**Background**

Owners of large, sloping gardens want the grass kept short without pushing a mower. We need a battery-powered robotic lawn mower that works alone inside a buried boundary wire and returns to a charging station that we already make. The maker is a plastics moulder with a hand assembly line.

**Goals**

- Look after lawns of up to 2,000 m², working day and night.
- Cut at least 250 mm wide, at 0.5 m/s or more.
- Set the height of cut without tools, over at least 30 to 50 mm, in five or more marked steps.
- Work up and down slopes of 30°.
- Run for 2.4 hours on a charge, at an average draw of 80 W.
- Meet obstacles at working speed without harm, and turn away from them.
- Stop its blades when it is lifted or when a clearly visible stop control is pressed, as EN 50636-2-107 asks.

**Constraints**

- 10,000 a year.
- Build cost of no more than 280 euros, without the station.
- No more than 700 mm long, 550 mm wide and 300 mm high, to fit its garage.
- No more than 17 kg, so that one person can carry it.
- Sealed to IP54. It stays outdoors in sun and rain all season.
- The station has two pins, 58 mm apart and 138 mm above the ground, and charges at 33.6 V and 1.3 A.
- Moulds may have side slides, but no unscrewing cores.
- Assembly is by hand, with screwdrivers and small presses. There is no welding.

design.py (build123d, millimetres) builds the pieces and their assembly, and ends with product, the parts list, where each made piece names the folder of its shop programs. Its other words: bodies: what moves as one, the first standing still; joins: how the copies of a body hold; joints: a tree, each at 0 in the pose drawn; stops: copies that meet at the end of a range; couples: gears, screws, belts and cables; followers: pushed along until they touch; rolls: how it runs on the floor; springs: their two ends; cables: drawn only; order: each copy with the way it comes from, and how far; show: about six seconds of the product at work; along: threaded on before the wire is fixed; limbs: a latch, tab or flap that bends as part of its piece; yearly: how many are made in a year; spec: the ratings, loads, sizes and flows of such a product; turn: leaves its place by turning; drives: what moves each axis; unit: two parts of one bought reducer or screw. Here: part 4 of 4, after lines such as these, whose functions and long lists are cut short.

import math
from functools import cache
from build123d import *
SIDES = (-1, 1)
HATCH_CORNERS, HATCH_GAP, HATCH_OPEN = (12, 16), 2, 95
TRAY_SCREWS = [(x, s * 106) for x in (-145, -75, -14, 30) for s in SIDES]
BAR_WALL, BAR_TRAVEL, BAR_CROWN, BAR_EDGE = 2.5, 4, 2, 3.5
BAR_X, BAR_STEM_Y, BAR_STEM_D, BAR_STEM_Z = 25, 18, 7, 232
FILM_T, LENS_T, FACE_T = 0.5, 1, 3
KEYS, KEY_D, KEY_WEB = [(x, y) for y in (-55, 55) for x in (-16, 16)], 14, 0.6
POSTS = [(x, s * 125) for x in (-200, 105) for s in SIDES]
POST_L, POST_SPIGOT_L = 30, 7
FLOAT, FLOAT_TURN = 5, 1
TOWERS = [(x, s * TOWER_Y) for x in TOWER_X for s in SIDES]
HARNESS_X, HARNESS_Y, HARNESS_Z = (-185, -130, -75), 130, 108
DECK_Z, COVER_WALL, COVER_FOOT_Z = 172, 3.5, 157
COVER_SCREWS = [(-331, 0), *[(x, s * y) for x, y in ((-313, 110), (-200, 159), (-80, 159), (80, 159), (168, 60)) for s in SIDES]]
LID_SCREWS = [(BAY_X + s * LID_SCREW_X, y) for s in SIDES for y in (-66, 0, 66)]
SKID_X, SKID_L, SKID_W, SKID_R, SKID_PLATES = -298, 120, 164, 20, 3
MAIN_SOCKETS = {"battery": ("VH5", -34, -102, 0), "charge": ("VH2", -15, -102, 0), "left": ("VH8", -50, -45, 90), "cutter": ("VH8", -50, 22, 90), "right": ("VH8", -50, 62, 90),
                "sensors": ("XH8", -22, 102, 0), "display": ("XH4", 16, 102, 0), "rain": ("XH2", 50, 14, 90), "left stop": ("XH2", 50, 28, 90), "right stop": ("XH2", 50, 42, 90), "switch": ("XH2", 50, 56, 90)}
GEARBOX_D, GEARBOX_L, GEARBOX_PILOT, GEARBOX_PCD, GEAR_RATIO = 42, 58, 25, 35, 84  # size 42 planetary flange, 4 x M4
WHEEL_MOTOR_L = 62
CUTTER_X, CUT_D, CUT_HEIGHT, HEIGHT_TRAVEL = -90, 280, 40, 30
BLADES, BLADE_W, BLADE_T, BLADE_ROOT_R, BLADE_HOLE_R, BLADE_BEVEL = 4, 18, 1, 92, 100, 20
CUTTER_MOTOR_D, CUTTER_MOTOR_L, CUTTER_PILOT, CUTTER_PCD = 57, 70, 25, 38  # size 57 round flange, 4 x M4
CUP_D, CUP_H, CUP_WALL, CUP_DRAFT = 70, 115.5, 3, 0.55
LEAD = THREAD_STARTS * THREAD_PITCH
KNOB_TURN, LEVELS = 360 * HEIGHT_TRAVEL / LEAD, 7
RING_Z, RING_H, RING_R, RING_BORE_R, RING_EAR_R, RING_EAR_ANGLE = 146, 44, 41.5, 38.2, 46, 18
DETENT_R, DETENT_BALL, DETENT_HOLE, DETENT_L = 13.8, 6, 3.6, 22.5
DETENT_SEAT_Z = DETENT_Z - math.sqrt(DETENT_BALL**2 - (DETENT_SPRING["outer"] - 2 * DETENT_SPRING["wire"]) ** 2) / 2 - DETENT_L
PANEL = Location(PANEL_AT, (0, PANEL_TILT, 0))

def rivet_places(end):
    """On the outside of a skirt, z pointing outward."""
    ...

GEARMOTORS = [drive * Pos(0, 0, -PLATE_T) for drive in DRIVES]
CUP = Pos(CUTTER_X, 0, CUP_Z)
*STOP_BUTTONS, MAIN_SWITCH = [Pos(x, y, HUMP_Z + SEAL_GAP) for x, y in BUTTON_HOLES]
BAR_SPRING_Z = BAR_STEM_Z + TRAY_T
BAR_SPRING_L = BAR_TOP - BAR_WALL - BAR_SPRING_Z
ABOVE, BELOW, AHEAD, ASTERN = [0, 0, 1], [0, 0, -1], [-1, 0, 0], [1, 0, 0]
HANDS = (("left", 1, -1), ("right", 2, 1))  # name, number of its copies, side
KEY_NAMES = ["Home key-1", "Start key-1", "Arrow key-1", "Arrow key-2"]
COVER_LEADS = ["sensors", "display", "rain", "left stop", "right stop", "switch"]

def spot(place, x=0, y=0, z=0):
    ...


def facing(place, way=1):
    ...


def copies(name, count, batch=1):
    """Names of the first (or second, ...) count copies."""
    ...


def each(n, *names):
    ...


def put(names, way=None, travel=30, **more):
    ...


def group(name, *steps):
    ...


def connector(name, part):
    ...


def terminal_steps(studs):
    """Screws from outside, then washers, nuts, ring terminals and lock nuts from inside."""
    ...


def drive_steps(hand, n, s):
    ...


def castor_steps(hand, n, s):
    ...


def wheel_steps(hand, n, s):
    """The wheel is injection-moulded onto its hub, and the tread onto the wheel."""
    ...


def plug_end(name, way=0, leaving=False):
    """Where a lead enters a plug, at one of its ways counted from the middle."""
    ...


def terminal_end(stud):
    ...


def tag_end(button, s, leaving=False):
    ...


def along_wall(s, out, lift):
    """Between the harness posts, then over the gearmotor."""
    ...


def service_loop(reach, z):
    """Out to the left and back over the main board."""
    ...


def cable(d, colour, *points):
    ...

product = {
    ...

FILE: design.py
    "limbs": [{"name": name[:-2].lower() + f" {k + 1}", "of": name, "box": [[-KEY_D / 2, -KEY_D / 2, -FACE_T - 1], [KEY_D / 2, KEY_D / 2, 1]],
               "at": spot(PANEL * Pos(*KEYS[k]), -KEY_D / 2, 0, -FACE_T - KEY_WEB), "axis": [0, 1, 0], "range": [0, 5.5]} for k, name in enumerate(KEY_NAMES)],
    "springs": [
        *[{"copy": f"Post spring-{k + 1}", "from": ["chassis", [x, y, DECK_Z]], "to": ["shell", [x, y, DECK_Z + POST_L]]} for k, (x, y) in enumerate(POSTS)],
        *[{"copy": f"Bar spring-{n}", "from": ["shell", [BAR_X, s * BAR_STEM_Y, BAR_SPRING_Z]], "to": ["bar", [BAR_X, s * BAR_STEM_Y, BAR_SPRING_Z + BAR_SPRING_L]]} for hand, n, s in HANDS],
        {"copy": "Detent spring-1", "from": ["chassis", [CUTTER_X + DETENT_R, 0, DETENT_SEAT_Z]], "to": ["ball", [CUTTER_X + DETENT_R, 0, DETENT_SEAT_Z + DETENT_L]]},
    ],
    "drives": [
        *[{"joint": f"{hand} drive", "by": each(n, "Wheel motor stator", "Wheel motor rotor"), "rated": 6.7, "peak": 15, "speed": 277} for hand, n, s in HANDS],
        {"joint": "cutter", "by": ["Cutter motor stator-1", "Cutter motor rotor-1"], "rated": 0.22, "peak": 0.45, "speed": 18000},
    ],
    "rolls": {"along": AHEAD, "wheels": [*[[f"{hand} drive", f"Tread-{n}"] for hand, n, s in HANDS], *[[f"{hand} roller", f"Castor wheel-{n}"] for hand, n, s in HANDS]]},
    # Supply rails, all on the main board:
    #   +BATT 28.8 V (33.6 V full), from the battery with its slow 10 A fuse, by the red lead (two cores) and the black one (two cores and the thermistor's): two contacts of 10 A to each pole.
    #   +MOTOR 28.8 V, 6.4 A rated and 13.6 A for the moment that all three stall, from +BATT through a soft-starting contactor of two 35 A MOSFETs.
    #   +12V, 0.06 A, from +BATT by an LM2594 step-down converter: the three bridge controllers, which so can brake when the contactor has opened.
    #   +5V, 0.3 A, from +BATT by an LM2576 step-down converter: Hall sensors of the motors, buzzer, 3.3 V regulator.
    #   +3V3, 0.25 A, from +5V by an AMS1117: processor with Wi-Fi, stop logic, gyroscope with accelerometer, analogue converter, sensor board, display board.
    #   CHARGE 33.6 V, 1.3 A, from the two nose contacts (red and black leads) through a fuse, a shunt, a MOSFET and a diode to +BATT. The station itself turns the MOSFET on, so a flat pack is charged too.
    # Loads and inputs:
    #   Left and right wheel motors, 1.8 A rated and 4 A peak: controllers U1 and U2 with six MOSFETs each, by eight-core leads from the motors' end faces (three phases, Hall supply, three Hall signals).
    #   Cutter motor, 2.8 A rated and 5.6 A peak: U3 likewise, by an eight-core lead that arches over the height ring. Each of the three brakes on its own, by shorting its windings.
    #   Stop buttons (normally closed, in series): two yellow leads and a plug each. Either trips a latch, which brakes the cutter at once and has the wheels slowed at 1 m/s2. After 0.7 s it opens the contactor and brakes all three motors, until the processor arms it anew.
    #   Main switch: two white leads and a plug. It trips the same latch, and shuts the converters down 3 s later, as does a pack under 24 V.
    #   Loop coils, lift switches and bump sensors: sensor board, by the shielded lead along the right wall. Both castors down for 0.3 s, or that lead off, latch the cutter's brake on.
    #   Tail coil: soldered to the main board, with its amplifier beside it.
    #   Rain electrodes: two blue leads to an analogue input. Keys and display: I2C, by the grey lead.
    # The cover's leads lie in loops over the main board, so that they are plugged in while the cover hangs 200 mm above the tub.
    "cables": [
        *[cable(3.5, colour, plug_end("pack", way, leaving=True), [[-182, -56 + 4 * k, 154 + 5 * k], [0.4, -1, 0]], [[-160, -105 + 3 * k, 125 + 5 * k], [0.7, -1, -0.5]], [[HARNESS_X[1] + 15, 3 - HARNESS_Y, HARNESS_Z + 4 * k], ASTERN],
                *along_wall(-1, -3, 4 * k)[1:], [[38 + 8 * k, -116, 146 + 4 * k], [1, 0.5, -0.3]], plug_end("battery", 2 * k - 1.5)) for k, (colour, way) in enumerate((("red", 1.5), ("black", -0.5)))],
        *[cable(2, colour, terminal_end(stud), [[-296, -46 + 8 * k, 138 + 3 * k], [0.5, -1, -0.2]], [[-262, -98 + 3 * k, 130], [1, -0.6, -0.3]], *along_wall(-1, 3, 3 * k),
                [[64, -122 + 3 * k, 142 + 3 * k], [1, 0.5, -0.4]], plug_end("charge", k - 0.5)) for k, (stud, colour) in enumerate(((1, "red"), (2, "black")))],
        *[cable(5, "black", [spot(GEARMOTORS[n - 1], 8, -8 * s, -GEARBOX_L - WHEEL_MOTOR_L), [0, -s, 0]], [[22, 8 * s, 142], [0.8, 0, 0.6]], [[38, 32 * s + 5, 152], [0.1, s, 0]], plug_end(hand)) for hand, n, s in HANDS],
        cable(5, "black", ["cup", spot(CUP, 16, 0, CUP_WALL + CUTTER_MOTOR_L), ABOVE], [[CUTTER_X + RING_R - 2, 0, RING_Z + RING_H + 6], ASTERN], [[-10, 4, 174], [1, 0.1, -0.4]], [[30, 8, 158], [1, 0.3, -0.7]], plug_end("cutter")),
        cable(4, "grey", plug_end("sensor board", leaving=True), [[-262, 80, 131], [0.4, 1, 0]], [[-235, 112, 118], [1, 0.7, -0.3]], *along_wall(1, 0, 0), [[55, 112, 140], [1, -0.5, -0.4]], plug_end("sensors")),
        cable(4, "grey", plug_end("display board", leaving=True), [[80, 38, 155], [-0.6, 0.4, -1]], [[72, 70, 136], [0.3, 1, 0]], [[112, 66, 138], [1, -0.4, 0.1]], [[136, 88, 146], [-0.1, 1, 0.1]], plug_end("display")),
        *[cable(1.5, colour, tag_end(button, s, leaving=True), *service_loop(reach + 2 * s, z), plug_end(name, s / 2)) for s in SIDES
          for name, colour, button, reach, z in (("left stop", "yellow", STOP_BUTTONS[0], 100, 150), ("right stop", "yellow", STOP_BUTTONS[1], 80, 154), ("switch", "white", MAIN_SWITCH, 90, 158))],
        *[cable(1.5, "blue", terminal_end(stud), [[96, 6 * s - 12, 146], [-1, -0.6, -0.6]], [[76 - 2 * s, -50, 136], [0, -1, 0]], [[102, -76 - 2 * s, 134], ASTERN], [[128 + 2 * s, -40, 134], [0, 1, 0]], plug_end("rain", s / 2))
          for stud, s in ((4, -1), (5, 1))],
    ],
    "order": [
        put("Tub-1"), put(copies("Upper bush", 2), ABOVE, 15), put(copies("Lower bush", 2), BELOW, 15), *[put(name, BELOW, 10) for name in copies("Skid plate", SKID_PLATES)], put(copies("Skid screw", 4), BELOW, 30),
        put(copies("Terminal O-ring", 4), AHEAD, 8), put(copies("Charging contact", 2), AHEAD, 30), *terminal_steps((0, 1, 2, 3)),
        *[step for hand in HANDS for step in drive_steps(*hand)],
        put("Cup seal-1", ABOVE, 80), put("Cup guide-1", ABOVE, 80), put(copies("Guide screw", 4), ABOVE, 80),
        put("Motor cup-1", ABOVE, 120), put("Motor O-ring-1", ABOVE, 130), put(each(1, "Cutter motor stator", "Cutter motor rotor"), ABOVE, 140), put("Blade shield-1", BELOW, 30), put(copies("Motor screw", 4), BELOW, 25),
        put("Height ring-1", ABOVE, 36, lead=LEAD, at=[CUTTER_X, 0, RING_Z]), put("Height arm-1", ABOVE, 10), put(copies("Arm screw", 2), ABOVE, 20), put("Spindle O-ring-1", ABOVE, 30),
        group("disc", put("Blade disc-1"), put(copies("Blade nut", BLADES), ABOVE, 12), put("Blade hub-1", ABOVE, 15), put(copies("Disc screw", 4), BELOW, 15), put(copies("Blade", BLADES), BELOW, 10), put(copies("Blade screw", BLADES), BELOW, 20)),
        put("@disc", BELOW, 25), put("Hub washer-1", BELOW, 10), put("Hub screw-1", BELOW, 20),
        *[step for hand in HANDS for step in castor_steps(*hand)],
        group("main board", put("Main board-1"), put(["Tail coil-1", *[connector(name, "Socket") for name in MAIN_SOCKETS]], ABOVE, 10)),
        put("@main board", ABOVE, 80), put(copies("Main board screw", 6), ABOVE, 80), put([connector(name, "Plug") for name in MAIN_SOCKETS if name not in COVER_LEADS], ABOVE, 70),
        group("display board", put("Display board-1"), put("Display-1", facing(PANEL), 10), put(connector("display board", "Socket"), facing(PANEL, -1), 10)),
        group("panel", put("Panel housing-1"), put("Window-1", facing(PANEL), 10), put("Overlay-1", facing(PANEL), 10), put(KEY_NAMES, facing(PANEL, -1), 30),
              put("@display board", facing(PANEL, -1), 30), put(copies("Display screw", 2), facing(PANEL, -1), 30), put(connector("display board", "Plug"), facing(PANEL, -1), 20)),
        group("sensor board", put("Sensor board-1"), put(connector("sensor board", "Socket"), BELOW, 10)),
        group("cover", put("Cover-1"), put(["Vent seal-1", *copies("Button seal", 3)], ABOVE, 8), put("Vent-1", ABOVE, 15),
              *[put(each(n, name, f"{name} plunger"), ABOVE, 40) for name, n in (("Stop button", 1), ("Stop button", 2), ("Main switch", 1))], put(copies("Button nut", 3), BELOW, 50),
              put(copies("Terminal O-ring", 2, 3), ABOVE, 8), *terminal_steps((4, 5)),
              put("Panel gasket-1", facing(PANEL), 10), put("@panel", facing(PANEL), 20), put(copies("Panel screw", 4), facing(PANEL, -1), 18),
              put("@sensor board", BELOW, 10), put(copies("Sensor board screw", 3), BELOW, 15), put(connector("sensor board", "Plug"), BELOW, 15), put("Sealing cord-1", BELOW, 15)),
        put([connector(name, "Plug") for name in COVER_LEADS], ABOVE, 70), put("@cover", ABOVE, 85), put(copies("Cover screw", len(COVER_SCREWS)), ABOVE, 25),
        group("battery", put(each(1, "Battery", "Battery socket", "Battery strap")), put("Battery pad-1", BELOW, 10)), group("lid", put("Battery lid-1"), put("Battery pad-2", BELOW, 10)),
        put("@battery", ABOVE, 90), put("Battery plug-1", ABOVE, 50), put("Lid gasket-1", ABOVE, 10), put("@lid", ABOVE, 15), put(copies("Lid screw", len(LID_SCREWS)), ABOVE, 20),
        put("Detent spring-1", ABOVE, 30), put("Detent ball-1", ABOVE, 10), put("Height knob-1", ABOVE, 30), put("Knob screw-1", ABOVE, 30),
        put(copies("Post spring", 4), ABOVE, 12), put(copies("Ball stud", 4), ABOVE, 12), put(copies("Bump buffer", len(TOWERS)), ABOVE, 25),
        *[step for hand in HANDS for step in wheel_steps(*hand)],
        group("hatch", put("Hatch-1"), put(copies("Hatch magnet", 2), BELOW, 20)),
        group("tray", put("Hatch tray-1"), put(copies("Tray magnet", 2), ABOVE, 10), put(copies("Bar spring", 2), ABOVE, 20), put("Stop bar-1", ABOVE, 50), put(copies("Bar washer", 2), BELOW, 20), put(copies("Bar screw", 2), BELOW, 35)),
        group("shell", put("Shell-1"), put("Bump magnet-1", BELOW, 20), put(copies("Ball socket", 4), BELOW, 25), put("@hatch", BELOW, 60), put("@tray", BELOW, 60), put(copies("Tray screw", len(TRAY_SCREWS)), BELOW, 25),
              put("Front skirt-1", BELOW, 40), put("Rear skirt-1", BELOW, 40), *[put(f"Push rivet-{k + 1}", facing(place), 15) for k, place in enumerate(rivet_places(0) + rivet_places(180))]),
        put("@shell", ABOVE, 190),
        *[put(copies(name, len(TOWERS)), ABOVE, 20, aside={c: [0, 0, 60] for c in ("Hatch-1", *copies("Hatch magnet", 2))}) for name in ("Tower washer", "Tower screw")],
    ],
    "show": [
        {"move": {"hatch": HATCH_OPEN}, "seconds": 0.7}, {"move": {"knob": -KNOB_TURN / 2}, "seconds": 0.5}, {"move": {"knob": KNOB_TURN / 3}, "seconds": 0.7}, {"move": {"hatch": 0}, "seconds": 0.6},
        {"move": {"roll": 700, "cutter": -2160}, "seconds": 1.8, "steady": True}, {"move": {"bump.slide": FLOAT}, "seconds": 0.2},
        {"move": {"bump.slide": 0, "roll": 300, "cutter": -3600, "left swivel.turn": 180, "right swivel.turn": -180}, "seconds": 1.2},
        {"move": {"stop bar": BAR_TRAVEL}, "seconds": 0.3}, {"move": {"stop bar": 0}, "seconds": 0.3},
    ],
    "spec": {"grams": 14500, "volts": 28.8, "watts": 80, "ip": 54, "run_hours": 3.2,
             "work": [{"drive": "knob", "by": "hand", "out": "height", "travel": HEIGHT_TRAVEL, "newtons": 50}],  # the cutter's weight, and the drag of its lip seal when dry
             "loads": [{"joint": f"{hand} drive", "newton_metres": 15} for hand, n, s in HANDS]},
}
